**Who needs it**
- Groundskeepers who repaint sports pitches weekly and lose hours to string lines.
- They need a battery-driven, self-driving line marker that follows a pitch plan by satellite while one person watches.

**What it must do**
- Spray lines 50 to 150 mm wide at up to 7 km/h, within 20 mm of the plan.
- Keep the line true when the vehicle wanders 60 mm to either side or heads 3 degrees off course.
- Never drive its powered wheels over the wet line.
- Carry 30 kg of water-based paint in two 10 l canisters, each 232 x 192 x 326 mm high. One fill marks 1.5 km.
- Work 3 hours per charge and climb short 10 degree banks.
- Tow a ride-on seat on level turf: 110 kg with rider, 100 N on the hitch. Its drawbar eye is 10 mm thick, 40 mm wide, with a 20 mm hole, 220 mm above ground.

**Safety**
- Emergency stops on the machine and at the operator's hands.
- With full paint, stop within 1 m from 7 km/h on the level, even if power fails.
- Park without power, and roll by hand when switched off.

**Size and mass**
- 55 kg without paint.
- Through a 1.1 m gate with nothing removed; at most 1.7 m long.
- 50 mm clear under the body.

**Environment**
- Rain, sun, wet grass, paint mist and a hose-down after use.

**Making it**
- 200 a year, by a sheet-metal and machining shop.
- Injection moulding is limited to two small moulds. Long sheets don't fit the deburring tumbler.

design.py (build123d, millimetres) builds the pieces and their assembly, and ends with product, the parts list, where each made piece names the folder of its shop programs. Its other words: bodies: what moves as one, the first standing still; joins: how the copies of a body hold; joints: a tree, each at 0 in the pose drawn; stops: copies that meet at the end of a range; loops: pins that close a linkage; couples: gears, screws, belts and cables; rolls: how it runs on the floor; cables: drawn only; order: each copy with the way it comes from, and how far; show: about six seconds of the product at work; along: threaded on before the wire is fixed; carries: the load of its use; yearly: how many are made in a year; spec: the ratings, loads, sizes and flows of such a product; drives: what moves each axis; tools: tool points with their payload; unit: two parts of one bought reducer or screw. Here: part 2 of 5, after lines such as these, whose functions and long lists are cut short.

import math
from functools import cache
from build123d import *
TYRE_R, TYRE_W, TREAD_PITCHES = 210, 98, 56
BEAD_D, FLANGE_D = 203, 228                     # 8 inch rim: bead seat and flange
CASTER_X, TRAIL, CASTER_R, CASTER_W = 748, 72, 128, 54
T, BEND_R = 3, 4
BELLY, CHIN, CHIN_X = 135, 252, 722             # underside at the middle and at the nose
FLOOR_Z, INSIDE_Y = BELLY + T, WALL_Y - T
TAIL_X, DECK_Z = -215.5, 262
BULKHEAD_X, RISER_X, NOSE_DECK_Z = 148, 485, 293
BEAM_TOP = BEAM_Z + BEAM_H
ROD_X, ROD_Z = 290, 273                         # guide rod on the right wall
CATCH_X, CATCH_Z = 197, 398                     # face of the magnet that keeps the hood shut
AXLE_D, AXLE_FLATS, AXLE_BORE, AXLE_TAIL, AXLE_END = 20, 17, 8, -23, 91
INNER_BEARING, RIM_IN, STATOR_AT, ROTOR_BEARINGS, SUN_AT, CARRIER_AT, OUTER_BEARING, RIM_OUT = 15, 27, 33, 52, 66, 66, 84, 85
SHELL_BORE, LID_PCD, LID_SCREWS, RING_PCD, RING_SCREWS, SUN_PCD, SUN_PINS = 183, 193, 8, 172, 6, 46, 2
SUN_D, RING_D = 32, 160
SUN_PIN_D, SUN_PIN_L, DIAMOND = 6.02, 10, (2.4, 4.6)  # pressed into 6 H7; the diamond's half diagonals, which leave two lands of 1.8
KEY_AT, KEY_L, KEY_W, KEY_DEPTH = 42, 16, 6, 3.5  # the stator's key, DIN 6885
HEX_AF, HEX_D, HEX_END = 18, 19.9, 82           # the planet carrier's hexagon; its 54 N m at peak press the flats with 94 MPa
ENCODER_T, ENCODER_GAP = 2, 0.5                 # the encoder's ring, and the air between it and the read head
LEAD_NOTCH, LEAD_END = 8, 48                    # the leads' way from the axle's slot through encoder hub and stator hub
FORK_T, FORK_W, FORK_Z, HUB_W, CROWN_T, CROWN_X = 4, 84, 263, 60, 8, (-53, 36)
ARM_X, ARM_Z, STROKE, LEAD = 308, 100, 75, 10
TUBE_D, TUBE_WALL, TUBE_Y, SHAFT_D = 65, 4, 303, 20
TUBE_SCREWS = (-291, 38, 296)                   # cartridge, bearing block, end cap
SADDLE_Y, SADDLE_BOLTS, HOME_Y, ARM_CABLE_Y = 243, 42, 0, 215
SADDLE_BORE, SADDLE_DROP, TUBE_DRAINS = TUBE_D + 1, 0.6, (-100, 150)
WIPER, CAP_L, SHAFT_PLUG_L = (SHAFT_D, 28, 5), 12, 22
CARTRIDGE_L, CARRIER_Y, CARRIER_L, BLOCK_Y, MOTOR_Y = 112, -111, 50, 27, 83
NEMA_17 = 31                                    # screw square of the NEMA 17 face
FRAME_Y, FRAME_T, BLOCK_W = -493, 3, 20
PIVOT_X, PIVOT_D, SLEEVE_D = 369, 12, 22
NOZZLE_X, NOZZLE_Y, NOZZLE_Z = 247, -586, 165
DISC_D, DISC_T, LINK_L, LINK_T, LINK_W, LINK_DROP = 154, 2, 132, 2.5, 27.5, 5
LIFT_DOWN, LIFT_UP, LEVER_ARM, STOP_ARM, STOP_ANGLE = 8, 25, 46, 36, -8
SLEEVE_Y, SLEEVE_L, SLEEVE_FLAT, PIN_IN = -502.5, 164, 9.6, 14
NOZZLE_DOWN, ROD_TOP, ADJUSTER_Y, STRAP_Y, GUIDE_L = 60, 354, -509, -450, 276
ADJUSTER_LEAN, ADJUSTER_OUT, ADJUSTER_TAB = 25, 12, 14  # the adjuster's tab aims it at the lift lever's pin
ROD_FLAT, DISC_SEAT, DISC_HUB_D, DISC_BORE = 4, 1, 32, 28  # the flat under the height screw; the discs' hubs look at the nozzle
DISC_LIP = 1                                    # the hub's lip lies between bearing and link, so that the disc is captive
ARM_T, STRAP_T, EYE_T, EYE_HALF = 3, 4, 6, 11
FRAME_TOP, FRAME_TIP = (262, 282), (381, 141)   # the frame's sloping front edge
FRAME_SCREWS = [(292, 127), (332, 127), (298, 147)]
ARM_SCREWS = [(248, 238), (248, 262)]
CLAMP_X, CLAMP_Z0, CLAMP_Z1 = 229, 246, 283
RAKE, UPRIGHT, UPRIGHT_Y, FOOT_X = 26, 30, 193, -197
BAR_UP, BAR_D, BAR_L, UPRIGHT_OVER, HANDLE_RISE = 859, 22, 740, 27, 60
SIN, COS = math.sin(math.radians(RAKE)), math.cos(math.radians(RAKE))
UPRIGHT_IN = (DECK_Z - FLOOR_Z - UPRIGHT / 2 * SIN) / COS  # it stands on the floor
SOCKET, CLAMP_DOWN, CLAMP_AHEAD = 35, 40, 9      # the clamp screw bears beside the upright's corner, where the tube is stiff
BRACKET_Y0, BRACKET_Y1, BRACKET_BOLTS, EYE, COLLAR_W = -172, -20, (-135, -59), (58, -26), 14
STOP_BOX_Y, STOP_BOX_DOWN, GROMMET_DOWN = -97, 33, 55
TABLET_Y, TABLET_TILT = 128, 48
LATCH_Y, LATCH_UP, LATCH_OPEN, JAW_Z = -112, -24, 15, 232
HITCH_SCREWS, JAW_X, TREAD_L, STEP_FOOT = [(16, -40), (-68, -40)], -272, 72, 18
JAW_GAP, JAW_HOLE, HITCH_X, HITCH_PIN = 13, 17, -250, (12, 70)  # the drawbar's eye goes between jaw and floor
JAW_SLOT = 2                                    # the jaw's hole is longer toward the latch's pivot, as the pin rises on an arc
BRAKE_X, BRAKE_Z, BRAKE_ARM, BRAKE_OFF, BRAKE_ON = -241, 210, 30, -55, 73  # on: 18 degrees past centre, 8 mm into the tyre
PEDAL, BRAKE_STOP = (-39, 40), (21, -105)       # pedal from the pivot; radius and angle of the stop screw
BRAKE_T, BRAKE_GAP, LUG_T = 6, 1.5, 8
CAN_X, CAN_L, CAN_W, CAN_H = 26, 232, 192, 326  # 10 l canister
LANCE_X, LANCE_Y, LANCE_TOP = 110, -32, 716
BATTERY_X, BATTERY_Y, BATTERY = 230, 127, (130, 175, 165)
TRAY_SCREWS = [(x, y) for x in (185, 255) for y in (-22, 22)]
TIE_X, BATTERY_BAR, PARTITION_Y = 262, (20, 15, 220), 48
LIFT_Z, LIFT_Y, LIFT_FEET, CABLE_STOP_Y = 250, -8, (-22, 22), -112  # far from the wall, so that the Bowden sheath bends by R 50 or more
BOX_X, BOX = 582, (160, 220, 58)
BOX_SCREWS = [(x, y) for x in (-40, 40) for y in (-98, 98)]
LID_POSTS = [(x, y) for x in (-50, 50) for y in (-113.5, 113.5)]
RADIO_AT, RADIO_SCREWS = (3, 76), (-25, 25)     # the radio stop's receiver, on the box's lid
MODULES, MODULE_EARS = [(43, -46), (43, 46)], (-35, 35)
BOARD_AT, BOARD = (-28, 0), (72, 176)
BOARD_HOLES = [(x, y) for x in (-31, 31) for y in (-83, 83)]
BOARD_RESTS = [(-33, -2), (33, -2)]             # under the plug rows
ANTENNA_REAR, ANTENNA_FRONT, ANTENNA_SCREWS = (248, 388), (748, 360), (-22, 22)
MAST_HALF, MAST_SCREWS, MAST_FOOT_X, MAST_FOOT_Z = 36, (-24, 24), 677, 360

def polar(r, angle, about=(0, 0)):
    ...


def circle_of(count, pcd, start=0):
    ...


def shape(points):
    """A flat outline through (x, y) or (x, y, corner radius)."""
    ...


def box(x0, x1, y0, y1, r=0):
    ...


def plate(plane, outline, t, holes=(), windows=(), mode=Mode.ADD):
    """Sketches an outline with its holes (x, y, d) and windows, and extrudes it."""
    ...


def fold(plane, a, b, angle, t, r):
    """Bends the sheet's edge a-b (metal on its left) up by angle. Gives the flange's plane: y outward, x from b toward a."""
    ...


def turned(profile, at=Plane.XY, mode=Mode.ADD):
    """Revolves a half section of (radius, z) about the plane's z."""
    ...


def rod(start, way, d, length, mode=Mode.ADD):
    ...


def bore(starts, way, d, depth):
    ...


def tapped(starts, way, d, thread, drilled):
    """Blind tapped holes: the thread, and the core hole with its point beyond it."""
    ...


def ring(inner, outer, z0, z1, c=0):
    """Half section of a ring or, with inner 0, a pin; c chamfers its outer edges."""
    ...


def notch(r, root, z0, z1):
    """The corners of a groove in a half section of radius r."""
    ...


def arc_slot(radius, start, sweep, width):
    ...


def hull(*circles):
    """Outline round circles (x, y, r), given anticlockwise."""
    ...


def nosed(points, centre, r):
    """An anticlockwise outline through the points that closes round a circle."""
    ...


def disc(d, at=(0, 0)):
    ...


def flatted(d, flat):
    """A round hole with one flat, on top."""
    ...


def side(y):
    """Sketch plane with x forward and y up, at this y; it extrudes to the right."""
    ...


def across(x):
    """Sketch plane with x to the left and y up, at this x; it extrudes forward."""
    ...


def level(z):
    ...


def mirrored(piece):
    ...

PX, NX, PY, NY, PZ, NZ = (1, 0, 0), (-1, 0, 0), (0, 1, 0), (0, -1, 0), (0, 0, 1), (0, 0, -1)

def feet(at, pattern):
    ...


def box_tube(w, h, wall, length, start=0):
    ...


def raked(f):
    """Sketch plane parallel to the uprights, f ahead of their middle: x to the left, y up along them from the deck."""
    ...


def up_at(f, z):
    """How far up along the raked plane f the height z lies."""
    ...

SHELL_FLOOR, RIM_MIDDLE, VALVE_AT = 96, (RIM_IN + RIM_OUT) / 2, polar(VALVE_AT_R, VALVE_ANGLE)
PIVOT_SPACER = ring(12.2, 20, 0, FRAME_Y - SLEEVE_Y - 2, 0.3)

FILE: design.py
# ---------------------------------------------------------------- arm slide; z runs along the arm, to the left

TUBE_BORE = TUBE_D - 2 * TUBE_WALL
PLUG_R = TUBE_BORE / 2 - 0.15


def make_arm_tube():
    """Drawn tube to EN 754-7, whose bore holds 0.15; it drains and breathes through two holes underneath."""
    with BuildPart() as p:
        turned(ring(TUBE_BORE, TUBE_D, -TUBE_Y, TUBE_Y))
        bore([(-TUBE_D / 2, 0, y) for y in TUBE_SCREWS], PX, 4.5, TUBE_D)
        bore([(0, -TUBE_D / 2, HOME_Y)], PY, 8, 6)       # M8 x 1 home sensor
        bore([(0, -TUBE_D / 2, ARM_CABLE_Y)], PY, 12, 6)  # M12 x 1.5 cable gland, set in sealant
        bore([(0, TUBE_D / 2, y) for y in TUBE_DRAINS], NY, 3, 6)
    return p.part


def make_saddle():
    """It slides on with 1 mm of play, and its set screw presses the tube up against the two horns."""
    top = BELLY - ARM_Z
    with BuildPart() as p:
        plate(Plane.XY, nosed([(SADDLE_BOLTS + 9, top - 22), (SADDLE_BOLTS + 9, top), (-SADDLE_BOLTS - 9, top), (-SADDLE_BOLTS - 9, top - 22)], (0, 0), TUBE_D / 2 + 8), 12, [(0, -SADDLE_DROP, SADDLE_BORE)],
              [box(-22, 22, 0, top + 1)])
        tapped([(x, top, 6) for x in (-SADDLE_BOLTS, SADDLE_BOLTS)], NY, 6, 15, 18)
        bore([(0, -TUBE_D / 2 - 9, 6)], PY, 6, 11)
    return p.part


def radial_threads(z, depth=8):
    for s in (-1, 1):
        tapped([(s * PLUG_R, 0, z)], (-s, 0, 0), 4, depth, depth + 2)


WAIST = (40, 30, CARTRIDGE_L - 15)  # diameter, from, to
CARTRIDGE = [(12.5, 0), (TUBE_D / 2 - 0.5, 0), (TUBE_D / 2, 0.5), (TUBE_D / 2, 6), (PLUG_R, 6), *notch(PLUG_R, *WAIST), (PLUG_R, CARTRIDGE_L - 1), (PLUG_R - 1, CARTRIDGE_L), (12.5, CARTRIDGE_L)]
CARTRIDGE_Y, CAP_SCREWS = -TUBE_Y - 6, circle_of(2, 46, 90)


def make_cartridge():
    """Carries the two bushes of the slide shaft."""
    with BuildPart() as p:
        turned(CARTRIDGE)
        radial_threads(TUBE_SCREWS[0] - CARTRIDGE_Y)
        tapped([(x, y, 0) for x, y in CAP_SCREWS], PZ, 4, 9, 12)
    return p.part


ARM_BUSH = [(10.04, -5), (12, -5), (12.5, -4.5), (12.5, 0), (15, 0), (15, 2), (12.53, 2), (12.53, 21.5), (12, 22), (10.5, 22), (10.04, 21.5)]
ARM_CAP = [(WIPER[1] / 2 + 0.5, 0), (TUBE_D / 2 - 1, 0), (TUBE_D / 2, 1), (TUBE_D / 2, CAP_L), (15.25, CAP_L), (15.25, CAP_L - 2), (12.75, CAP_L - 2), (12.75, WIPER[2]), (WIPER[1] / 2, WIPER[2]), (WIPER[1] / 2, 0.5)]
END_CAP = [(0, -14), (PLUG_R - 1, -14), (PLUG_R, -13), (PLUG_R, 0), (TUBE_D / 2, 0), (TUBE_D / 2, 5), (TUBE_D / 2 - 1, 6), (0, 6)]


def make_arm_bush():
    with BuildPart() as p:
        turned(ARM_BUSH)
    return p.part


def make_arm_cap():
    with BuildPart() as p:
        turned(ARM_CAP)
        bore([(x, y, 0) for x, y in CAP_SCREWS], PZ, 4.5, CAP_L)
    return p.part


def make_end_cap():
    with BuildPart() as p:
        turned(END_CAP)
        radial_threads(TUBE_SCREWS[2] - TUBE_Y)
    return p.part


SHAFT_IN, SHAFT_BORE = 22, 13
SHAFT_L = CARRIER_Y + SHAFT_IN - FRAME_Y


def make_slide_shaft():
    """Precision tube 20 x 3.5; the ball screw runs into it."""
    with BuildPart() as p:
        turned(ring(SHAFT_BORE, SHAFT_D, 0, SHAFT_L))
        bore([(-SHAFT_D / 2, 0, BLOCK_W / 2)], PX, 5.1, SHAFT_D)
    return p.part


SHAFT_PLUG = ring(0, SHAFT_BORE - 0.15, 0, SHAFT_PLUG_L, 0.5)


def make_shaft_plug():
    """Bedded in sealing adhesive, it shuts the shaft's bore and both cross holes against paint and wash water."""
    with BuildPart() as p:
        turned(SHAFT_PLUG)
        bore([(-SHAFT_D / 2, 0, BLOCK_W / 2)], PX, 5.1, SHAFT_D)
    return p.part


CARRIER = [(10.5, 0), (19.5, 0), (20, 0.5), (20, CARRIER_L - 0.5), (19.5, CARRIER_L), (12.5, CARRIER_L), (12.05, CARRIER_L - 0.5), (12.05, SHAFT_IN + 2), (8, SHAFT_IN + 2), (8, SHAFT_IN), (10.02, SHAFT_IN), (10.02, 0.5)]
NUT_SCREWS = circle_of(4, 32)  # flange of an SFU1210 ball nut


def make_nut_carrier():
    with BuildPart() as p:
        turned(CARRIER)
        tapped([(x, y, CARRIER_L) for x, y in NUT_SCREWS], NZ, 4, 10, 13)
        bore([(-20, 0, SHAFT_IN / 2)], PX, 5, 40)
    return p.part


BEARING_BLOCK = [(8.5, 0), (PLUG_R - 1, 0), (PLUG_R, 1), (PLUG_R, 19), (PLUG_R - 1, 20), (11.5, 20), (11, 19.5), (11, 3), (8.5, 3)]
MOUNT_L = MOTOR_Y - BLOCK_Y - 20
MOTOR_MOUNT = [(9, -3), (10.5, -3), (10.95, -2.5), (10.95, 0), (26.5, 0), (27, 0.5), (27, MOUNT_L - 0.5), (26.5, MOUNT_L), (11.5, MOUNT_L), (11.02, MOUNT_L - 0.5), (11.02, 4), (9, 4)]
MOTOR_SCREWS = [(x * NEMA_17 / 2, y * NEMA_17 / 2) for x in (-1, 1) for y in (-1, 1)]


def make_bearing_block():  # for two 608 bearings
    with BuildPart() as p:
        turned(BEARING_BLOCK)
        bore([(x, y, 0) for x, y in MOTOR_SCREWS], PZ, 3.4, 20)
        radial_threads(TUBE_SCREWS[1] - BLOCK_Y)
    return p.part


def make_motor_mount():
    with BuildPart() as p:
        turned(MOTOR_MOUNT)
        bore([(x, y, 0) for x, y in MOTOR_SCREWS], PZ, 3.4, MOUNT_L)
        bore([(0, 0, MOUNT_L / 2)], PX, 16, 28)  # reaches the coupling's screws
    return p.part


GUIDE_FOOT = [(0, -17), (4, -17), (5, -16), (5, -3), (4, -3), (4, 0), (21.5, 0), (22, 0.5), (22, 2.5), (21.5, 3), (13, 3), (13, 9), (11, 11), (11, 18), (8, 20), (8, 37), (7, 38), (0, 38)]
FOOT_L, FOOT_SEAT, FOOT_SET = 38, 10, 14.5      # its end, the floor of the rod's seat, the set screw


def make_guide_foot():
    with BuildPart() as p:
        turned(GUIDE_FOOT)
        turned([(0, FOOT_L), (5, FOOT_L), (5, FOOT_SEAT), (4.9, FOOT_SEAT), (4.9, FOOT_SEAT - 2), (0, FOOT_SEAT - 4.94)], mode=Mode.SUBTRACT)
        bore([(0, -11, FOOT_SET)], PY, 5, 22)  # a set screw on one side; the other takes a tommy bar
    return p.part


# ---------------------------------------------------------------- spray head

HEAD_BLOCK = [(283, 76, 6), (413, 76, 10), (413, 118, 10), (383, 121, 10), (350, 160, 6), (283, 160, 6)]
LIFT_STOP = polar(STOP_ARM, STOP_ANGLE, (PIVOT_X, ARM_Z))


def make_head_block():
    with BuildPart() as p:
        plate(side(BLOCK_W), HEAD_BLOCK, BLOCK_W, [(ARM_X, ARM_Z, SHAFT_D + 0.04), (PIVOT_X, ARM_Z, 6.6)])
        bore([(PIVOT_X, 0, ARM_Z)], PY, PIVOT_D, PIN_IN)
        tapped([(x, 0, z) for x, z in FRAME_SCREWS], PY, 5, 11, 14)
        tapped([(LIFT_STOP[0], 0, LIFT_STOP[1])], PY, 6, 13, 16)
        bore([(283, BLOCK_W / 2, ARM_Z)], PX, 5.1, ARM_X - 283)
        tapped([(ARM_X, BLOCK_W / 2, ARM_Z)], PX, 5, 23, 26)
    return p.part


SLOPE = math.degrees(math.atan2(FRAME_TIP[0] - FRAME_TOP[0], FRAME_TOP[1] - FRAME_TIP[1]))  # from upright


def make_head_frame():
    top, tip = (polar(-FRAME_T - BEND_R, SLOPE, point) for point in (FRAME_TOP, FRAME_TIP))
    with BuildPart() as p:
        plate(side(0), [(268, 118, 5), (358, 118, 3), tip, top, (233, top[1], 4), (233, 229, 4), (246, 222, 6)], FRAME_T, [(x, z, 5.5) for x, z in FRAME_SCREWS + ARM_SCREWS],
              [[(261, 204, 3), (277, 160, 3), (299, 160, 3), (272, 204, 3)], [(283, 209, 2), (326, 137, 3), (354, 137, 3), (292, 213, 2)]])
        flange = fold(side(0), tip, top, -90, FRAME_T, BEND_R)
        ends = [flange.to_local_coords(Vector(x, 0, z)).X for x, z in (top, tip)]
        plate(flange, [(ends[0], 0), (ends[1], 0), (ends[1], 16, 4), (ends[0], 16, 4)], FRAME_T)
    return p.part


def make_guide_strap():
    """Reaches to the guide rod and keeps the head upright."""
    t, x, y = STRAP_T, ROD_X + EYE_HALF, STRAP_Y - FRAME_Y
    knee = FRAME_TOP[1] - (x - FRAME_TOP[0]) / math.tan(math.radians(SLOPE)) + 2 * t * math.tan(math.radians(SLOPE / 2))
    with BuildPart() as p:
        leg = across(x)
        plate(leg, [(y - 11, knee), (y + 11, knee), (y + 11, ROD_Z + 12, 4), (y - 11, ROD_Z + 12, 4)], t)
        foot = fold(leg, (y - 11, knee), (y + 11, knee), SLOPE, t, t)
        plate(foot, [(-y - 11, 0), (11 - y, 0), (11 - y, 7), (-4, 36, 5), (-4, 68, 3), (-26, 68, 3), (-26, 49, 5), (-y - 11, 14, 5)], t)
    return p.part


def make_guide_eye():
    """Its slot takes up the error in height between rod and slide."""
    with BuildPart() as p:
        plate(level(-EYE_T / 2), [(-EYE_HALF, -12, 8), (EYE_HALF, -12), (EYE_HALF, 12), (-EYE_HALF, 12, 8)], EYE_T, windows=[box(-5.25, 5.25, -7, 7, 5.25)])
    return p.part


def make_nozzle_arm():
    t, y = ARM_T, NOZZLE_Y - FRAME_Y
    root, top, low, reach = -FRAME_T - 2 * t, CLAMP_Z1 - 2 * t, CLAMP_Z0 + 2 * t, NOZZLE_X - CLAMP_X - 2 * t
    tab, eye = root - 3 - ADJUSTER_TAB, (ADJUSTER_Y - FRAME_Y, ADJUSTER_OUT)
    with BuildPart() as p:
        web = across(CLAMP_X)
        plate(web, [(y - 14, low), (y + 14, low), (y + 14, low + 3, 1), (y + 18, low + 3, 1), (root - 14, 230, 10), (root, 230), (root, top - 5), (root - 3, top - 5, 1), (root - 3, top),
                    (tab, top), (tab, top - 2, 1), (tab - t, top - 2, 1), (tab - t, top), (y - 14, top)], t, [(y, (low + top) / 2, 6.6)])
        plate(fold(web, (root - 3, top), (tab, top), 90 - ADJUSTER_LEAN, t, t), nosed([(tab, 0), (root - 3, 0)], eye, ADJUSTER_TAB / 2), t, [(*eye, 6.4)])
        plate(fold(web, (tab - t, top), (y - 14, top), 90, t, t), [(y - 14, 0), (tab - t, 0), (tab - t, reach + 11, 4), (y - 14, reach + 11, 4)], t, [(y, reach, 10.3)])
        plate(fold(web, (y - 14, low), (y + 14, low), 90, t, t), [(-y - 14, 0), (14 - y, 0), (14 - y, reach + 11, 4), (-y - 14, reach + 11, 4)], t, [(-y, reach, 10.3)])
        plate(fold(web, (root, 230), (root, top - 5), 90, t, t), [(5 - top, 0), (-230, 0), (-230, 22, 4), (5 - top, 22, 4)], t, [(-z, x - CLAMP_X - 2 * t, 5.5) for x, z in ARM_SCREWS])
    return p.part


BOSS_L, PAINT_BORE, ROD_IN = 28, 12, 6
ROD_L, NOZZLE_UP, CLIP_Z = (z - NOZZLE_Z - BOSS_L for z in (ROD_TOP, CLAMP_Z0, CLAMP_Z1 + NOZZLE_DOWN))
TICKS = [CLAMP_Z1 - NOZZLE_Z - BOSS_L + 10 * k for k in range(6)]  # nozzle height, one each 10 mm
NOZZLE_ROD, FLAT_SPAN = ring(0, 10, -ROD_IN, ROD_L, 0.5), (12, 138)
NOZZLE_BOSS = [(0, -11), (5.5, -11), (6.58, -9.9), (6.58, -2.5), (5.5, -2.5), (5.5, 0), (9, 0), (9.5, 0.5), (9.5, BOSS_L - 4), (5.5, BOSS_L), (0, BOSS_L)]  # G1/4 into the valve


def make_nozzle_rod():
    with BuildPart() as p:
        turned(NOZZLE_ROD)
        turned(ring(7, 11, CLIP_Z - 0.025, CLIP_Z + 0.925), mode=Mode.SUBTRACT)  # DIN 6799 7
        for z in TICKS:
            turned(ring(9.4, 11, z, z + 0.6), mode=Mode.SUBTRACT)
        plate(across(-ROD_FLAT - 2), box(-6, 6, *FLAT_SPAN), 2, mode=Mode.SUBTRACT)  # the height screw bears on it, and so keeps the fan across the line
    return p.part


def make_nozzle_boss():
    with BuildPart() as p:
        turned(NOZZLE_BOSS)
        turned([(0, BOSS_L), (5.05, BOSS_L), (5.05, BOSS_L - ROD_IN), (0, BOSS_L - ROD_IN - 3.03)], mode=Mode.SUBTRACT)
        turned([(0, -11), (3, -11), (3, PAINT_BORE), (0, PAINT_BORE + 1.8)], mode=Mode.SUBTRACT)
        bore([(9.5, 0, 9)], NX, 6, 8)
    return p.part


PIN_L = PIN_IN + FRAME_Y - SLEEVE_Y + SLEEVE_L + 2.2
PIVOT_PIN = ring(0, PIVOT_D, 0, PIN_L, 0.5)
SLEEVE = [(8.4, 0), (10, 0), (10.3, 0.3), (10.3, 3), (11, 3), (11, SLEEVE_L - 0.5), (10.5, SLEEVE_L), (8.4, SLEEVE_L), (8, SLEEVE_L - 0.4), (8, SLEEVE_L - 15), (7.5, SLEEVE_L - 15), (7.5, 15), (8, 15), (8, 0.4)]
SLEEVE_BUSH = [(6.04, -2), (12.2, -2), (12.5, -1.7), (12.5, 0), (8.025, 0), (8.025, 13.5), (7.6, 14), (6.4, 14), (6.04, 13.6)]


def make_pivot_pin():
    with BuildPart() as p:
        turned(PIVOT_PIN)
        tapped([(0, 0, 0)], PZ, 6, 13, 17)
        tapped([(0, 0, PIN_L)], NZ, 6, 13, 17)
    return p.part


def make_pivot_spacer():
    with BuildPart() as p:
        turned(PIVOT_SPACER)
    return p.part


def make_lift_sleeve():
    """Turns on the pivot pin; its flat keys the lever and both links."""
    with BuildPart() as p:
        turned(SLEEVE)
        plate(Plane.XY, box(-12, 12, SLEEVE_FLAT, 12), SLEEVE_L, mode=Mode.SUBTRACT)
        bore([(0, -12, SLEEVE_Y - NOZZLE_Y)], PY, 6.1, 6)
    return p.part


def make_sleeve_bush():
    with BuildPart() as p:
        turned(SLEEVE_BUSH)
    return p.part


def make_lift_lever():
    with BuildPart() as p:
        plate(Plane.XY, hull((-LEVER_ARM, 0, 7), (13, -1, 32)), 3, [(-LEVER_ARM, 0, 3)],
              [flatted(20.7, SLEEVE_FLAT + 0.05), arc_slot(STOP_ARM, STOP_ANGLE - LINK_DROP - LIFT_DOWN + 0.2, LIFT_DOWN + LIFT_UP - 0.4, 8.25)])
    return p.part


@cache
def make_outer_link():
    t, top, hole = LINK_T, 17, flatted(SLEEVE_D + 0.3, SLEEVE_FLAT + 0.15)
    span = LINK_W - 4 * t
    with BuildPart() as p:
        arm = side(0)
        plate(arm, nosed([(21, -17), (21, top - 3), (18, top - 3), (18, top), (-54, top), (-54, top - 4)], (-LINK_L, 0), 13), t, [(-LINK_L, 0, 6.2)], [hole])
        roof = fold(arm, (18, top), (-54, top), -90, t, t)
        plate(roof, [(-54, 0), (18, 0), (18, span), (-20, span), (-20, span - 3, 1), (-24, span - 3, 1), (-24, span + 4, 2), (-54, span + 4, 3)], t, [(0, span / 2, 6.6)])
        ear = fold(roof, (18, span), (-20, span), -90, t, t)
        plate(ear, nosed([(-20, 0), (18, 0)], (0, top), 15), t, windows=[Pos(0, top) * Rot(0, 0, 180) * hole])
        plate(fold(arm, (21, -17), (21, top - 3), -90, t, t), [(3 - top, 0), (17, 0), (17, span + 2, 3), (3 - top, span + 2, 3)], t)
    return p.part


def make_inner_link():
    return mirrored(make_outer_link())


def make_guide_disc():
    with BuildPart() as p:
        plate(Plane.XY, disc(DISC_D), DISC_T, [(0, 0, DISC_BORE + 0.2)])
    return p.part


SEAT_608 = 21.99 / 2  # M7
DISC_HUB = [(9.5, 0), (DISC_BORE / 2 - 0.3, 0), (DISC_BORE / 2, 0.3), (DISC_BORE / 2, DISC_T), (DISC_HUB_D / 2, DISC_T), (DISC_HUB_D / 2, 7), (DISC_HUB_D / 2 - 1, 8), (11.5, 8), (SEAT_608, 7.5), (SEAT_608, DISC_LIP), (9.5, DISC_LIP)]


def make_disc_hub():
    """Seat of a sealed 608 bearing; the weld is ground flush with the disc."""
    with BuildPart() as p:
        turned(DISC_HUB)
    return p.part


LANCE_L = LANCE_TOP - FLOOR_Z - 22


def make_lance():
    with BuildPart() as p:
        turned(ring(10, 12, 0, LANCE_L))
    return p.part


# ---------------------------------------------------------------- handlebar; z runs up the uprights

def make_upright():
    with BuildPart() as p:
        box_tube(UPRIGHT, UPRIGHT, 1.5, UPRIGHT_IN + BAR_UP + UPRIGHT_OVER, -UPRIGHT_IN)
        bore([(0, -UPRIGHT / 2, BAR_UP)], PY, BAR_D + 0.2, UPRIGHT)
        bore([(-UPRIGHT / 2, 0, BAR_UP)], PX, 5.5, UPRIGHT)
        bore([(0, -UPRIGHT / 2, BAR_UP - GROMMET_DOWN)], PY, 8, 3)
    return p.part


BAR_BOLTS = (-UPRIGHT_Y, UPRIGHT_Y, TABLET_Y, *BRACKET_BOLTS)


SPACER = (26.9, 2.3, 24)  # tube, wall, length
COLLAR_R = SPACER[0] / 2


def make_bar_spacer():
    """Fills the upright round the crossbar, so that the screw clamps through solid metal."""
    d, wall, length = SPACER
    with BuildPart() as p:
        turned(ring(d - 2 * wall, d, -length / 2, length / 2))
        bore([(-d / 2, 0, 0)], PX, 5.5, d)
    return p.part


def make_bracket_collar():
    d, wall, _ = SPACER
    with BuildPart() as p:
        turned(ring(d - 2 * wall, d, -COLLAR_W / 2, COLLAR_W / 2))
        bore([(-d / 2, 0, 0)], PX, 5.5, d)
    return p.part


def make_crossbar():
    with BuildPart() as p:
        turned(ring(BAR_D - 3, BAR_D, -BAR_L / 2, BAR_L / 2))
        bore([(-BAR_D / 2, 0, y) for y in BAR_BOLTS], PX, 5.5, BAR_D)
    return p.part


def make_stop_bracket():
    """Hangs on two collars of the crossbar, about whose axis it is drawn."""
    t, f = 2, -COLLAR_R - 2
    y0, y1 = BRACKET_Y0 + 2 * t, BRACKET_Y1 - 2 * t
    ear = [(14, 0), (55, 0), (54, 98, 22), (0, 102, 22), (-8, 26, 5), (14, 22, 3)]
    with BuildPart() as p:
        web = across(f)
        plate(web, [(y0, -55), (y1, -55), (y1, 12, 5), (y0, 12, 5)], t, [*[(y, 0, 5.5) for y in BRACKET_BOLTS], *[(STOP_BOX_Y + y, -STOP_BOX_DOWN, 4.5) for y in (-14, 14)]])
        for s, a, b in ((1, (y1, -55), (y1, -14)), (-1, (y0, -14), (y0, -55))):
            plate(fold(web, a, b, 90, t, t), [(s * u, *rest) for u, *rest in ear], t, [(-s * EYE[1], EYE[0] - f + 6, 24)])
    return p.part


# ---------------------------------------------------------------- hitch for the ride-on seat, parking brake

HITCH_F, LATCH_F = -SOCKET / 2 - 3, -SOCKET / 2 - 3 - 1.6 - 3
HITCH_PIN_F, LATCH_TOP = (HITCH_X - FOOT_X) * COS + (JAW_Z - 1.5 - DECK_Z) * SIN, 33
JAW_HALF, JAW_FLOOR_Z = 33, JAW_Z - 6 - JAW_GAP


def make_hitch_plate():
    tabs = [point for y in (-68, -112) for point in ((y + 11, 10, 2), (y + 11, 62, 5), (y - 11, 62, 5), (y - 11, 10, 2))]
    with BuildPart() as p:
        plate(raked(HITCH_F), [(-132, -52, 5), (46, -52, 5), (46, -10, 5), (0, 10, 5), *tabs, (-132, 10, 5)], 3, [(y, u, 6.6) for y, u in HITCH_SCREWS] + [(LATCH_Y, LATCH_UP, 6.2)])
    return p.part


def make_hitch_jaw():
    front = lambda z: FOOT_X + HITCH_F / COS + (DECK_Z - z) * SIN / COS
    x, below = front(JAW_Z), JAW_Z - 7
    cheek = [(JAW_X, 0), (x, 0), (front(below - 4), 4), (front(below - 20), 20, 2), (JAW_X + 24, 20, 5), (JAW_X, 9, 3)]
    with BuildPart() as p:
        web = level(JAW_Z - 3)
        plate(web, box(JAW_X, x, -JAW_HALF, JAW_HALF), 3, windows=[hull((HITCH_X, 0, JAW_HOLE / 2), (HITCH_X, -JAW_SLOT, JAW_HOLE / 2))])
        plate(fold(web, (x, JAW_HALF), (JAW_X, JAW_HALF), -90, 3, BEND_R), cheek, 3)
        plate(fold(web, (JAW_X, -JAW_HALF), (x, -JAW_HALF), -90, 3, BEND_R), [(-a, *rest) for a, *rest in cheek], 3)
    return p.part


def make_hitch_floor():
    """Closes the jaw underneath, so that the jaw takes the drawbar's weight and bounce, and the pin only its pull."""
    half = JAW_HALF + BEND_R
    with BuildPart() as p:
        plate(level(JAW_FLOOR_Z), box(JAW_X + 7, JAW_X + 49, -half, half), 3, [(HITCH_X + (JAW_GAP + 3) * SIN / COS, 0, JAW_HOLE)])
    return p.part


def make_hitch_latch():
    """Its pin drops through the jaw, the drawbar's eye and the jaw's floor; a foot on the tread's right end lifts it, and on the left end shuts it."""
    rest, top, reach = up_at(LATCH_F, JAW_Z), LATCH_TOP, LATCH_F - BEND_R - HITCH_PIN_F
    heel = polar(43, 180 + math.degrees(math.asin((LATCH_UP - up_at(LATCH_F, BEAM_TOP + T)) / 43)) - LATCH_OPEN, (LATCH_Y, LATCH_UP))
    with BuildPart() as p:
        face = raked(LATCH_F)
        plate(face, [heel, (-95, heel[1], 8), (-80, rest, 4), (0, rest), (0, rest + 14, 5), (-30, top), (heel[0], top)], 3, [(LATCH_Y, LATCH_UP, 8.2)])
        tread = fold(face, (-30, top), (heel[0], top), -90, 3, BEND_R)
        plate(tread, [(heel[0], 0), (-30, 0), (-30, reach - 13, 4), (13, reach - 13, 12), (13, reach + 13, 12), (-30, reach + 13, 4), (-30, TREAD_L, 8), (heel[0], TREAD_L)], 3, [(0, reach, HITCH_PIN[0] + 0.1)])
        plate(fold(tread, (heel[0], TREAD_L), (heel[0], 6), -90, 3, BEND_R), [(6, 0), (TREAD_L, 0), (TREAD_L - 4, 44, 5), (6, 44, 5)], 3)
    return p.part


SHOE = polar(BRAKE_ARM, BRAKE_OFF)
SHOE_D, SHOE_L, PEDAL_D, PEDAL_L = 22, 88, 16, 96
BRAKE_SHOE, BRAKE_PEDAL = ([(0, -BRAKE_T), (5.5, -BRAKE_T), (6, 0.5 - BRAKE_T), (6, 0), (d / 2, 0), (d / 2, length - 2), (d / 2 - 2, length), (0, length)] for d, length in ((SHOE_D, SHOE_L), (PEDAL_D, PEDAL_L)))


def make_brake_lever():
    hub = (-6, -5, 23.5)
    with BuildPart() as p:
        plate(Plane.XY, hull((*SHOE, 11), hub, (*PEDAL, 13), hub), BRAKE_T, [(0, 0, 12.3), (*SHOE, 12.2), (*PEDAL, 12.2)], [arc_slot(BRAKE_STOP[0], BRAKE_STOP[1] - BRAKE_ON + 0.4, BRAKE_ON - 0.8, 8.3)])
    return p.part


def make_brake_shoe():
    with BuildPart() as p:
        turned(BRAKE_SHOE)
    return p.part


def make_brake_pedal():
    with BuildPart() as p:
        turned(BRAKE_PEDAL)
    return p.part


# ---------------------------------------------------------------- under the hood

def make_battery_tray():
    t, x, y = 2, BATTERY[0] / 2 - 1.5, BATTERY_Y + BATTERY[1] / 2 - 1.5
    with BuildPart() as p:
        plate(Plane.XY, [(-x + 4, -y), (x - 4, -y), (x - 4, 4 - y, 1), (x, 4 - y), (x, y - 4), (x - 4, y - 4, 1), (x - 4, y), (4 - x, y), (4 - x, y - 4, 1), (-x, y - 4), (-x, 4 - y), (4 - x, 4 - y, 1)], t,
              [(a - BATTERY_X, b, 4.5) for a, b in TRAY_SCREWS] + [(TIE_X - BATTERY_X, 0, 6.6)])
        for a, b, half in (((x, 4 - y), (x, y - 4), y - 4), ((-x, y - 4), (-x, 4 - y), y - 4), ((x - 4, y), (4 - x, y), x - 4), ((4 - x, -y), (x - 4, -y), x - 4)):
            plate(fold(Plane.XY, a, b, 90, t, t), [(-half, 0), (half, 0), (half, 14, 4), (-half, 14, 4)], t)
    return p.part


def make_tray_divider():
    t, y = 2, BATTERY_Y - BATTERY[1] / 2 - 4.5
    with BuildPart() as p:
        plate(Plane.XY, box(-55, 55, -y, y), t, [(a - BATTERY_X, b, 4.5) for a, b in TRAY_SCREWS] + [(TIE_X - BATTERY_X, 0, 6.6)])
        for a, b in (((55, y), (-55, y)), ((-55, -y), (55, -y))):
            plate(fold(Plane.XY, a, b, 90, t, t), [(-55, 0), (55, 0), (55, 14, 4), (-55, 14, 4)], t)
    return p.part


def make_battery_bar():
    with BuildPart() as p:
        w, h, length = BATTERY_BAR
        box_tube(w, h, 2, length)
        bore([(0, -h / 2, length / 2)], PY, 6.6, h)
    return p.part


def make_rear_mast():
    """Carries the rear satellite antenna and the hood's magnet; the batteries lift out beside it."""
    t, w, (x, z), edge = 2, MAST_HALF, ANTENNA_REAR, BULKHEAD_X + T + 4
    with BuildPart() as p:
        leg = across(BULKHEAD_X + T)
        plate(leg, [(-w, MAST_FOOT_Z - 20, 5), (w, MAST_FOOT_Z - 20, 5), (w, z - 2 * t), (-w, z - 2 * t)], t, [(y, MAST_FOOT_Z, 4.5) for y in MAST_SCREWS])
        top = fold(leg, (w, z - 2 * t), (-w, z - 2 * t), 90, t, t)
        plate(top, [(-w, 0), (w, 0), (w, x - edge + w, 20), (-w, x - edge + w, 20)], t, [(0, CATCH_X - edge, 5.5), *[(y, x - edge, 4.5) for y in ANTENNA_SCREWS]])
    return p.part


def make_front_mast():
    t, (x, z), edge = 2, ANTENNA_FRONT, MAST_FOOT_X + 14
    rise = z - NOSE_DECK_Z - T - 4 * t
    with BuildPart() as p:
        foot = level(NOSE_DECK_Z + T)
        plate(foot, [(MAST_FOOT_X - 10, -50, 5), (edge, -50), (edge, 50), (MAST_FOOT_X - 10, 50, 5)], t, [(MAST_FOOT_X, y, 4.5) for y in MAST_SCREWS])
        leg = fold(foot, (edge, -50), (edge, 50), 90, t, t)
        plate(leg, box(-50, 50, 0, rise), t)
        top = fold(leg, (50, rise), (-50, rise), -90, t, t)
        plate(top, [(-50, 0), (50, 0), (50, 100, 20), (-50, 100, 20)], t, [(0, x + along - edge - 3 * t, 4.5) for along in ANTENNA_SCREWS])
    return p.part


def make_cable_stop():
    t = 2
    with BuildPart() as p:
        foot = across(-t)
        plate(foot, [(-32, -20, 4), (-2 * t, -20), (-2 * t, 20), (-32, 20, 4)], t, [(-24, z / 2, 4.5) for z in LIFT_FEET])
        plate(fold(foot, (-2 * t, -20), (-2 * t, 20), -90, t, t), [(-20, 0), (20, 0), (10, 24, 5), (-10, 24, 5)], t, [(0, 12, 6.4)])
    return p.part


BOX_WALL, BOSS_TOP, ENTRY, EAR, LID_GAP = 2.5, 11, (172, 14), 7, 2  # the lid's 3 mm foam is squeezed to LID_GAP
ENTRY_Z, ENTRY_DRAFT = BOX[2] - ENTRY[1] / 2, 3


def drawn_down(plane, outline, depth, draft=1, mode=Mode.ADD):
    """Extrudes an outline downward with draft, as it leaves a mould."""
    with BuildSketch(plane) as sketch:
        add(shape(outline))
    extrude(sketch.sketch, amount=-depth, taper=draft, mode=mode)


def box_outside():
    x, y, h = BOX[0] / 2, BOX[1] / 2, BOX[2]
    with BuildPart() as p:
        drawn_down(level(h), box(-x, x, -y, y, 8), h)
        fillet(p.edges().group_by(Axis.Z)[0], BOX_WALL + 1.2)
        for a, b in LID_POSTS:
            drawn_down(level(h), box(a - EAR / 2, a + EAR / 2, b - math.copysign(EAR / 2 + 2, b), b + math.copysign(EAR / 2, b), 2), 11)
    return p.part


def make_electronics_box():
    x, y, h = BOX[0] / 2 - BOX_WALL, BOX[1] / 2 - BOX_WALL, BOX[2]
    bosses = feet(BOARD_AT, BOARD_HOLES) + [(a, b + ear) for a, b in MODULES for ear in MODULE_EARS]
    with BuildPart() as p:
        add(box_outside())
        drawn_down(level(h), box(-x, x, -y, y, 8 - BOX_WALL), h - BOX_WALL, mode=Mode.SUBTRACT)
        fillet(p.edges(Select.LAST).group_by(Axis.Z)[0], 1.2)
        for (a, b), r in [(at, 3) for at in bosses] + [(at, 1.2) for at in feet(BOARD_AT, BOARD_RESTS)]:
            turned([(0, 1), (r + 1.2, 1), (r + 1.2, BOX_WALL), (r + 0.2, BOX_WALL, 0.8), (r, BOSS_TOP), (0, BOSS_TOP)], Plane((a, b, 0)))
        bore([(a, b, BOSS_TOP) for a, b in bosses], NZ, 2.3, 9)
        for a, b in LID_POSTS:
            turned([(0, 0), (3.3, 0), (3.2, LID_GAP), (0, LID_GAP)], Plane((a, b, h)))
        bore([(a, b, h + LID_GAP) for a, b in LID_POSTS], NZ, 2.3, 9)
        bore([(a, b, 0) for a, b in BOX_SCREWS], PZ, 4.5, BOX_WALL)
        drawn_down(level(h), box(-BOX[0], BOX[0], -ENTRY[0] / 2, ENTRY[0] / 2), ENTRY[1], ENTRY_DRAFT, Mode.SUBTRACT)
    return p.part


def make_box_lid():
    """Aluminium, so that the boards' heat gets out."""
    with BuildPart() as p:
        plate(Plane.XY, box(-BOX[0] / 2 - 3, BOX[0] / 2 + 3, -BOX[1] / 2 - EAR - 2, BOX[1] / 2 + EAR + 2, 8), 2, [(a, b, 3.4) for a, b in LID_POSTS] + [(RADIO_AT[0] + x, RADIO_AT[1], 4.5) for x in RADIO_SCREWS])
    return p.part


def make_control_board():
    with BuildPart() as p:
        plate(Plane.XY, box(-BOARD[0] / 2, BOARD[0] / 2, -BOARD[1] / 2, BOARD[1] / 2), 1.6, [(x, y, 3.2) for x, y in BOARD_HOLES])
    return p.part


# ---------------------------------------------------------------- standard parts

def revolved(profile):
    with BuildPart() as p:
        turned(profile)
    return p.part


def hexagon(flats):
    return [polar(flats / math.sqrt(3), 60 * k) for k in range(6)]


@cache
def screw(kind, d, length):
    """ISO 4762 "cap", ISO 7380 "button", ISO 10642 "sunk" or ISO 4026 "set"; the shank points down from z = 0."""
    tip = [(0, -length), (d / 2 - min(0.12 * d, 0.6), -length), (d / 2, min(0.12 * d, 0.6) - length)]
    cap, button = {3: 5.5, 4: 7, 5: 8.5, 6: 10, 8: 13}[d] / 2, {3: 5.7, 4: 7.6, 5: 9.5, 6: 10.5, 8: 14}[d] / 2
    head = {"cap": [(d / 2, 0), (cap, 0), (cap, 0.9 * d), (0.9 * cap, d)], "button": [(d / 2, 0), (button, 0), (button, 0.08 * d), (0.8 * button, 0.37 * d), (0.42 * button, 0.55 * d)],
            "sunk": [(d / 2, -0.62 * d), (1.12 * d, 0)], "set": [(d / 2, 0)]}[kind]
    with BuildPart() as p:
        turned(tip + head + [(0, head[-1][1])])
        plate(level(head[-1][1] - 0.4 * d), hexagon({"cap": 0.8, "set": 0.5}.get(kind, 0.62) * d), d, mode=Mode.SUBTRACT)
    return p.part


@cache
def tapping_screw(d, length):
    return revolved([(0, -length), (0.1 * d, -length), (d / 2, 0.8 * d - length), (d / 2, 0), (0.95 * d, 0), (0.95 * d, 0.48 * d), (0.62 * d, 0.83 * d), (0, 0.83 * d)])


@cache
def nut(d, flats, high, collar=0, dome=False):
    """A hexagon nut; collar is the height of its nylon insert or dome."""
    corner, r = flats / math.sqrt(3), flats / 2
    cone = (corner - r) * 0.8
    with BuildPart() as p:
        plate(Plane.XY, hexagon(flats), high, [(0, 0, d)])
        turned([(0, 0), (r, 0), (corner + 0.01, cone), (corner + 0.01, high - cone), (r, high), (0, high)], mode=Mode.INTERSECT)
        if dome:
            turned([(d / 2, high), (0.95 * r, high), (0.95 * r, high + collar, 0.9 * r), (0, high + collar), (0, 1.2 * d), (d / 2, 1.2 * d)])
        elif collar:
            turned([(d / 2, high), (0.94 * r, high), (0.8 * r, high + collar), (d / 2, high + collar)])
    return p.part


@cache
def washer(inner, outer, thick):
    return revolved(ring(inner, outer, 0, thick))


@cache
def bearing(d, outside, width):
    """Inner and outer ring."""
    middle = d + 0.32 * (outside - d)
    return revolved(ring(d, middle, 0, width)), revolved(ring(middle + 0.4, outside, 0, width, 0.3))


@cache
def shoulder_screw(d, length, thread, thread_length, head=3):
    """z = 0 is the shoulder's end; the thread points down."""
    with BuildPart() as p:
        turned([(0, -thread_length), (thread / 2 - 0.5, -thread_length), (thread / 2, 0.5 - thread_length), (thread / 2, 0), (d / 2, 0), (d / 2, length), (0.82 * d, length), (0.82 * d, length + head - 0.5),
                (0.82 * d - 0.5, length + head), (0, length + head)])
        plate(level(length + head - 2.5), hexagon(d / 2), 3, mode=Mode.SUBTRACT)
    return p.part


def make_o_ring():
    with BuildPart() as p:
        Torus(91, 1)
    return p.part


def make_key():
    with BuildPart() as p:
        plate(across(0), box(-KEY_W / 2, KEY_W / 2, 0.05 - KEY_L / 2, KEY_L / 2 - 0.05, KEY_W / 2), KEY_W)
    return p.part

def make_clip():
    with BuildPart() as p:
        plate(Plane.XY, disc(14), 0.9, [(0, 0, 7)])
        plate(Plane.XY, box(0, 8, -2.9, 2.9), 0.9, mode=Mode.SUBTRACT)
    return p.part


def hand_screw(d, length, knob, high, lobes):
    """The tip is at z = 0."""
    with BuildPart() as p:
        turned([(0, 0), (d / 2 - 0.5, 0), (d / 2, 0.5), (d / 2, length), (0.7 * d, length), (0.7 * d, length + high / 3), (knob / 2, length + high / 3), (knob / 2, length + high, 1.5), (0, length + high)])
        bore([(x, y, length) for x, y in circle_of(lobes, knob * (1 + 0.9 / lobes))], PZ, knob * 1.8 / lobes, high)
    return p.part


def make_clamp_lever():
    """M8 x 20 ratchet lever; the tip is at z = 0, and the lever points along x."""
    with BuildPart() as p:
        turned([(0, 0), (3.5, 0), (4, 0.5), (4, 20), (6.5, 20), (6.5, 26), (8.5, 28), (8.5, 46, 3), (0, 46)])
        plate(side(5), [(5, 34), (63, 48, 3), (63, 56, 3), (5, 44)], 10)
    return p.part


def make_gland():
    """M12 x 1.5; z = 0 is its seat."""
    with BuildPart() as p:
        turned([(0, -8), (6, -8), (6, 7), (7, 7), (7.5, 17), (6, 22), (0, 22)])
        for z, high in ((0, 3.5), (7, 9)):
            plate(level(z), hexagon(15), high)
        bore([(0, 0, -8)], PZ, 5.2, 30)
    return p.part


# ---------------------------------------------------------------- bought units

def make_tyre():
    """4.00-8 tubeless block tread, about the hub's axis; its beads are stretched onto the rim."""
    mid, half, pitch = RIM_MIDDLE, TYRE_W / 2, 360 / TREAD_PITCHES
    wall = [(0.979 * BEAD_D / 2, mid - RIM_IN), (FLANGE_D / 2 + 1, mid - RIM_IN), (122, half - 6, 10), (152, half + 1, 70), (189, half - 3, 30), (TYRE_R - 7, half - 18, 20)]
    air = [(BEAD_D / 2 - 5, 19), (118, 21), (128, half - 11, 10), (184, half - 9, 25), (TYRE_R - 12, half - 24, 15)]
    both = lambda side: [(r, mid - z, *c) for r, z, *c in side] + [(r, mid + z, *c) for r, z, *c in side[::-1]]
    with BuildPart() as lugs:
        for s in (-1, 1):
            shoulder, block = ((*polar(1, turn * pitch / 4), 0) for turn in (s, -s))
            plate(Plane((0, 0, 0), shoulder, Vector(shoulder).cross(Vector(PZ))).offset(-7.5),
                  [(180, mid + s * (half - 6)), (186, mid + s * (half - 1)), (202, mid + s * (half - 4)), (TYRE_R - 2.5, mid + s * (half - 13)), (TYRE_R - 1, mid + s * 29), (199, mid + s * 29)], 15)
            plate(Plane((0, 0, 0), Vector(PZ).cross(Vector(block)), block).offset(TYRE_R - 9), [(y, mid + s * 17 + z) for y, z in ((-9, 0), (-4, -9), (7, -9), (9, 0), (4, 9), (-7, 9))], 8.4)
        plate(across(TYRE_R - 9), [(y, mid + z) for y, z in ((-9, 0), (-6, -6), (6, -6), (9, 0), (6, 6), (-6, 6))], 9)
    with BuildPart() as p:
        turned(both(wall))
        for r, out in ((131, half - 3), (172, half - 0.3)):  # ribs round the walls
            turned(ring(2 * r - 2, 2 * r + 2, mid - out, mid + out))
        add([Rot(0, 0, k * pitch) * lug for k in range(TREAD_PITCHES) for lug in lugs.solids()])
        turned(both(air), mode=Mode.SUBTRACT)
    return p.part


def make_tyre_valve():
    """Low screw-in Schrader valve, 8V1 to M6; z = 0 is its seat, and its core is left out."""
    with BuildPart() as p:
        turned([(0, -9), (3, -9), (3, 0), (3.85, 0), (3.85, 8), (0, 8)])
        plate(Plane.XY, hexagon(8), 2)
        bore([(0, 0, -9)], PZ, 3, 17)
    return p.part


def make_stator():
    with BuildPart() as p:
        turned([(0, STATOR_AT), (18, STATOR_AT), (18, 38), (50, 38), (50, 29.5, 2), (76, 29.5, 2), (76, 32), (80, 32), (80, 48), (76, 48), (76, 50, 1.5), (50, 50, 2), (50, 44), (18, 44), (18, 50), (11.75, 50),
                (11.75, ROTOR_BEARINGS), (0, ROTOR_BEARINGS)])
        bore([(0, 0, STATOR_AT)], PZ, AXLE_D + 0.03, ROTOR_BEARINGS - STATOR_AT)
        plate(level(STATOR_AT), box(0, AXLE_D / 2 + 2.8, -KEY_W / 2 - 0.02, KEY_W / 2 + 0.02), ROTOR_BEARINGS - STATOR_AT, mode=Mode.SUBTRACT)
        plate(level(STATOR_AT), box(-50.5, 0, -LEAD_NOTCH / 2, LEAD_NOTCH / 2), LEAD_END - STATOR_AT, mode=Mode.SUBTRACT)  # open to the inboard end, so that the stator slides on over its lead
        bore([(x, y, 38) for x, y in circle_of(6, 68)], PZ, 20, 6)
    return p.part


def make_encoder_head():
    with BuildPart() as p:
        turned(ring(AXLE_D + 0.05, 26, RIM_IN, STATOR_AT))
        plate(level(RIM_IN + ENCODER_T + ENCODER_GAP), box(-10, 10, 11, 40, 3), 3)
        plate(level(RIM_IN), box(-14, 0, -LEAD_NOTCH / 2, LEAD_NOTCH / 2), STATOR_AT - RIM_IN, mode=Mode.SUBTRACT)  # over the axle's cable slot
    return p.part


def make_sun_gear():
    """A round pin sets it on the rotor bell. A diamond pin shares the torque; it is relieved toward the other, so that both go in."""
    (round_at, diamond_at), (a, b) = circle_of(SUN_PINS, SUN_PCD), DIAMOND
    diamond = (shape([(a, 0), (0, b), (-a, 0), (0, -b)]) & disc(SUN_PIN_D)).face()
    with BuildPart() as p:
        turned([(13, SUN_AT), (30, SUN_AT), (30, SUN_AT + 2.5), (SUN_D / 2, SUN_AT + 2.5), (SUN_D / 2, 78), (13, 78)])
        rod((*round_at, SUN_AT), NZ, SUN_PIN_D, SUN_PIN_L)
        plate(level(SUN_AT - SUN_PIN_L), Pos(*diamond_at) * diamond, SUN_PIN_L)
    return p.part


def make_planet_set():
    orbit = (SUN_D + RING_D) / 2
    with BuildPart() as p:
        turned([(0, CARRIER_AT), (11.75, CARRIER_AT), (11.75, 68), (12.7, 68), (12.7, 79), (62, 79), (62, 82.5), (10.5, 82.5), (10.5, OUTER_BEARING), (0, OUTER_BEARING)])
        for x, y in circle_of(3, orbit, 60):
            rod((x, y, 69.5), PZ, (RING_D - SUN_D) / 2 - 0.4, 8.5)
            rod((x, y, 78), PZ, 14, 1)
        bore([(0, 0, CARRIER_AT)], PZ, 17.1, OUTER_BEARING - CARRIER_AT)
        plate(level(CARRIER_AT), (shape(hexagon(HEX_AF)) & disc(AXLE_D + 0.05)).face(), HEX_END + 0.3 - CARRIER_AT, mode=Mode.SUBTRACT)
    return p.part


def make_ring_gear():
    with BuildPart() as p:
        turned([(30.5, SUN_AT + 0.5), (SHELL_BORE / 2 - 0.05, SUN_AT + 0.5), (SHELL_BORE / 2 - 0.05, OUTER_BEARING), (RING_D / 2, OUTER_BEARING), (RING_D / 2, SUN_AT + 2.5), (30.5, SUN_AT + 2.5)])
        bore([(x, y, OUTER_BEARING) for x, y in circle_of(RING_SCREWS, RING_PCD)], NZ, 4, 12)
    return p.part


def make_caster_rim():
    with BuildPart() as p:
        turned([(72, -8), (78, -18, 2), (92, -18), (92, -15), (86, -15), (86, 15), (92, 15), (92, 18), (78, 18, 2), (72, 8)])
        turned(ring(0, 42, -HUB_W / 2, HUB_W / 2, 2))
        rod((*polar(73, 88), 0), (*polar(-1, 88), 0), 7, 16)  # the tube's valve
        for k in range(5):
            plate(Rot(0, 0, 72 * k - 92) * level(-7), [(12, -16), (30, -8, 20), (66, -5, 12), (73, -13), (76, -13), (76, 13), (73, 13), (66, 5, 12), (30, 8, 20), (12, 16)], 14)
        turned([(0, -HUB_W / 2), (13.99, -HUB_W / 2), (13.99, 8 - HUB_W / 2), (12, 8 - HUB_W / 2), (12, HUB_W / 2 - 8), (13.99, HUB_W / 2 - 8), (13.99, HUB_W / 2), (0, HUB_W / 2)], mode=Mode.SUBTRACT)
    return p.part


def make_caster_tyre():
    half = CASTER_W / 2
    with BuildPart() as p:
        turned([(84.2, -15), (92.5, -15), (95, -half + 2, 4), (CASTER_R, -half - 1, 24), (CASTER_R, half + 1, 24), (95, half - 2, 4), (92.5, 15), (84.2, 15)])
        for z in (-10, 0, 10):
            turned(ring(2 * CASTER_R - 4 - abs(z) / 4, 300, z - 1, z + 1), mode=Mode.SUBTRACT)
        turned([(96, -19, 3), (CASTER_R - 7, -19, 17), (CASTER_R - 7, 19, 17), (96, 19, 3)], mode=Mode.SUBTRACT)
    return p.part


def make_ball_screw():
    return revolved([(0, -175), (5.5, -175), (6, -174.5), (6, BLOCK_Y + 3), (4.004, BLOCK_Y + 3), (4.004, BLOCK_Y + 17), (4, BLOCK_Y + 17), (4, MOTOR_Y - 20), (0, MOTOR_Y - 20)])


def make_ball_nut():
    with BuildPart() as p:
        turned([(6.1, -25), (12, -25), (12, 0), (20, 0), (20, 8), (6.1, 8)])
        bore([(x, y, 0) for x, y in NUT_SCREWS], PZ, 4.5, 8)
    return p.part


def make_arm_motor():
    with BuildPart() as p:
        plate(Plane.XY, [(x, y, 6) for x, y, _ in box(-21, 21, -21, 21)], 86)
        rod((0, 0, 0), NZ, 22, 2)
        plate(level(86), box(-8, 8, -12, -2, 1), 6)
        bore([(0, 0, -2)], PZ, 5.1, 52)
        bore([(x, y, 0) for x, y in MOTOR_SCREWS], PZ, 3, 6)
    return p.part


def make_lift_actuator():
    with BuildPart() as p:
        plate(side(45), box(-30, 0, -14, 14, 4), 90)
        plate(across(-3), box(-10, 10, -29, 29, 4), 3, [(0, z, 4.5) for z in LIFT_FEET])
        rod((-16, 25, 14), PZ, 10, 6)
        bore([(-16, -45, 0)], PY, 9.1, 70)
    return p.part


def make_lift_rod():
    with BuildPart() as p:
        rod((-16, -80, 0), PY, 9, 80)
    return p.part


def make_adjuster():
    """M6 cable adjuster; z = 0 is its seat."""
    with BuildPart() as p:
        plate(Plane.XY, hexagon(10), 4)
        turned([(0, -10), (3, -10), (3, 10), (4.5, 10), (4.5, 24), (0, 24)])
        bore([(0, 0, -10)], PZ, 2.2, 34)
        bore([(0, 0, 24)], NZ, 5.2, 10)
    return p.part


def make_bowden_outlet():
    with BuildPart() as p:
        turned([(0, -12), (5, -12), (5, 0), (8, 0), (8, 4), (6, 5), (6, 16, 2), (0, 16)])
        bore([(0, 0, -12)], PZ, 5.6, 28)
    return p.part


def wall_socket(d):
    """Flanged round socket; z = 0 is the wall's inside, and it looks up."""
    with BuildPart() as p:
        plate(level(-4), hull((-17, 0, 5), (0, -d / 2 + 4, 6), (17, 0, 5), (0, d / 2 - 4, 6)), 4, [(x, 0, 3) for x in (-17, 17)])
        turned([(0, -20), (d / 2 - 2, -20), (d / 2 - 2, -4), (d / 2, -4), (d / 2, 3), (0, 3)])
        bore([(0, 0, 3)], NZ, d - 6, 9)
    return p.part


def make_valve_plug():
    return revolved([(0, -6), (7.31, -6), (7.31, 3), (13, 3), (13, 12, 1.5), (9, 14), (8, 28), (6, 29), (6, 36), (4, 46), (0, 46)])


def make_valve():
    """Nozzle body with its plug-in solenoid; z = 0 is its G1/4 inlet."""
    with BuildPart() as p:
        turned([(0, 0), (12, 0), (12, -30), (9, -34), (9, -56), (0, -56)])
        turned([(0, -16), (12, -16, 3), (12, 18), (16, 18), (16, 32), (11, 32), (11, 44), (14, 46), (14, 88, 2), (6, 88), (5, 96), (0, 96)], Plane((0, 0, -16), z_dir=NX))
        bore([(0, 0, 0)], NZ, 13.16, 12)
        bore([(0, 0, 0)], NZ, 5, 56)
    return p.part


def make_nozzle_cap():
    with BuildPart() as p:
        turned([(0, -42), (15, -42), (15, -60), (11, -66), (0, -66)])
        plate(level(-58), box(-21, 21, -2.5, 2.5, 2), 15)
        turned([(0, -42), (9, -42), (9, -56), (7.5, -56), (7.5, -60), (5, -60), (5, -66), (0, -66)], mode=Mode.SUBTRACT)
    return p.part


def make_nozzle_tip():
    with BuildPart() as p:
        turned([(2.5, -56), (7.5, -56), (7.5, -60), (5, -60), (5, -73, 2), (0.6, -73), (0.6, -70), (2.5, -68)])
        plate(side(6), [(-2, -73.1), (2, -73.1), (0, -70.5)], 12, mode=Mode.SUBTRACT)  # the slot, and so the fan, lies across the line
    return p.part


def make_hose_fitting():
    """53 degree push-in fitting, M6 x 0.75 to 6 mm hose; it points along x."""
    with BuildPart() as p:
        rod((-6, 0, 0), PX, 6, 8)
        rod((0, 0, 0), PX, 9, 6)
        with Locations((6, 0, 0)):
            Sphere(5.4)
        turned([(0, 0), (5.2, 0), (5.2, 20), (4, 20), (4, 22), (5.5, 22), (5.5, 24), (0, 24)], Plane((6, 0, 0), z_dir=(0.6, 0, 0.8)))
        bore([(-6, 0, 0)], PX, 3.5, 13)
        bore([(6, 0, 0)], (0.6, 0, 0.8), 4, 24)
    return p.part


NECK = (LANCE_X - CAN_X, LANCE_Y + CAN_W / 2 + 2)


def make_canister():
    x, y, shoulder = CAN_L / 2, CAN_W / 2, CAN_H - 42
    with BuildPart() as p:
        plate(Plane.XY, box(-x, x, -y, y, 26), CAN_H - 4)
        fillet(p.edges().group_by(Axis.Z)[-1], 18)
        plate(level(CAN_H - 5), box(-80, -45, -66, 66, 8), 3)
        plate(level(CAN_H - 5), box(-20, 40, -70, 70, 10), 5)
        plate(level(shoulder), box(NECK[0] - 36, x + 20, NECK[1] - 38, y + 20, 14), 50, mode=Mode.SUBTRACT)
        for s in (-1, 1):
            plate(level(CAN_H - 34), box(-62, 30, s * 14, s * 48, 10), 40, mode=Mode.SUBTRACT)
            bore([(-x - 5, s * 32, 30), (s * 50, -y - 5, 30), (s * 50, y + 5, 30)], PZ, 14, shoulder - 34)
        rod((*NECK, shoulder), PZ, 42, 20)
        plate(level(2), box(4 - x, x - 4, 4 - y, y - 4, 22), shoulder - 6, mode=Mode.SUBTRACT)
        bore([(*NECK, shoulder - 5)], PZ, 37, 30)
    return p.part


def make_canister_cap():
    with BuildPart() as p:
        turned([(0, 20), (21, 20), (21, 2), (24, 2), (24, 24, 2), (0, 24)])
        bore([(0, 0, 19)], PZ, 12.2, 6)
        bore([(-12.5, 0, 19)], PZ, 8.5, 6)
    return p.part


def make_strainer():
    with BuildPart() as p:
        turned([(0, 0), (15, 0, 2), (15, 20), (9, 24), (9, 34), (6.1, 34), (6.1, 30), (5.955, 29), (5.955, 28), (6.1, 28), (6.1, 20), (5, 20), (5, 17), (13, 17), (13, 2), (0, 2)])
        bore([(-16, 0, 9)], PX, 8, 32)
        bore([(0, -16, 9)], PY, 8, 32)
    return p.part


def make_lance_elbow():
    with BuildPart() as p:
        turned([(0, -16), (10, -16), (10, 4), (8.5, 6), (8.5, 20, 6), (0, 20)])
        turned([(0, 0), (8, 0), (8, 12), (9, 13), (9, 28), (0, 28)], Plane((0, 0, 11), z_dir=NX))
        turned([(0, -16), (6.1, -16), (6.1, -12), (5.955, -11), (5.955, -10), (6.1, -10), (6.1, 0), (0, 0)], mode=Mode.SUBTRACT)
        bore([(0, 0, 0)], PZ, 8, 13)
        bore([(0, 0, 11)], NX, 8, 28)
    return p.part
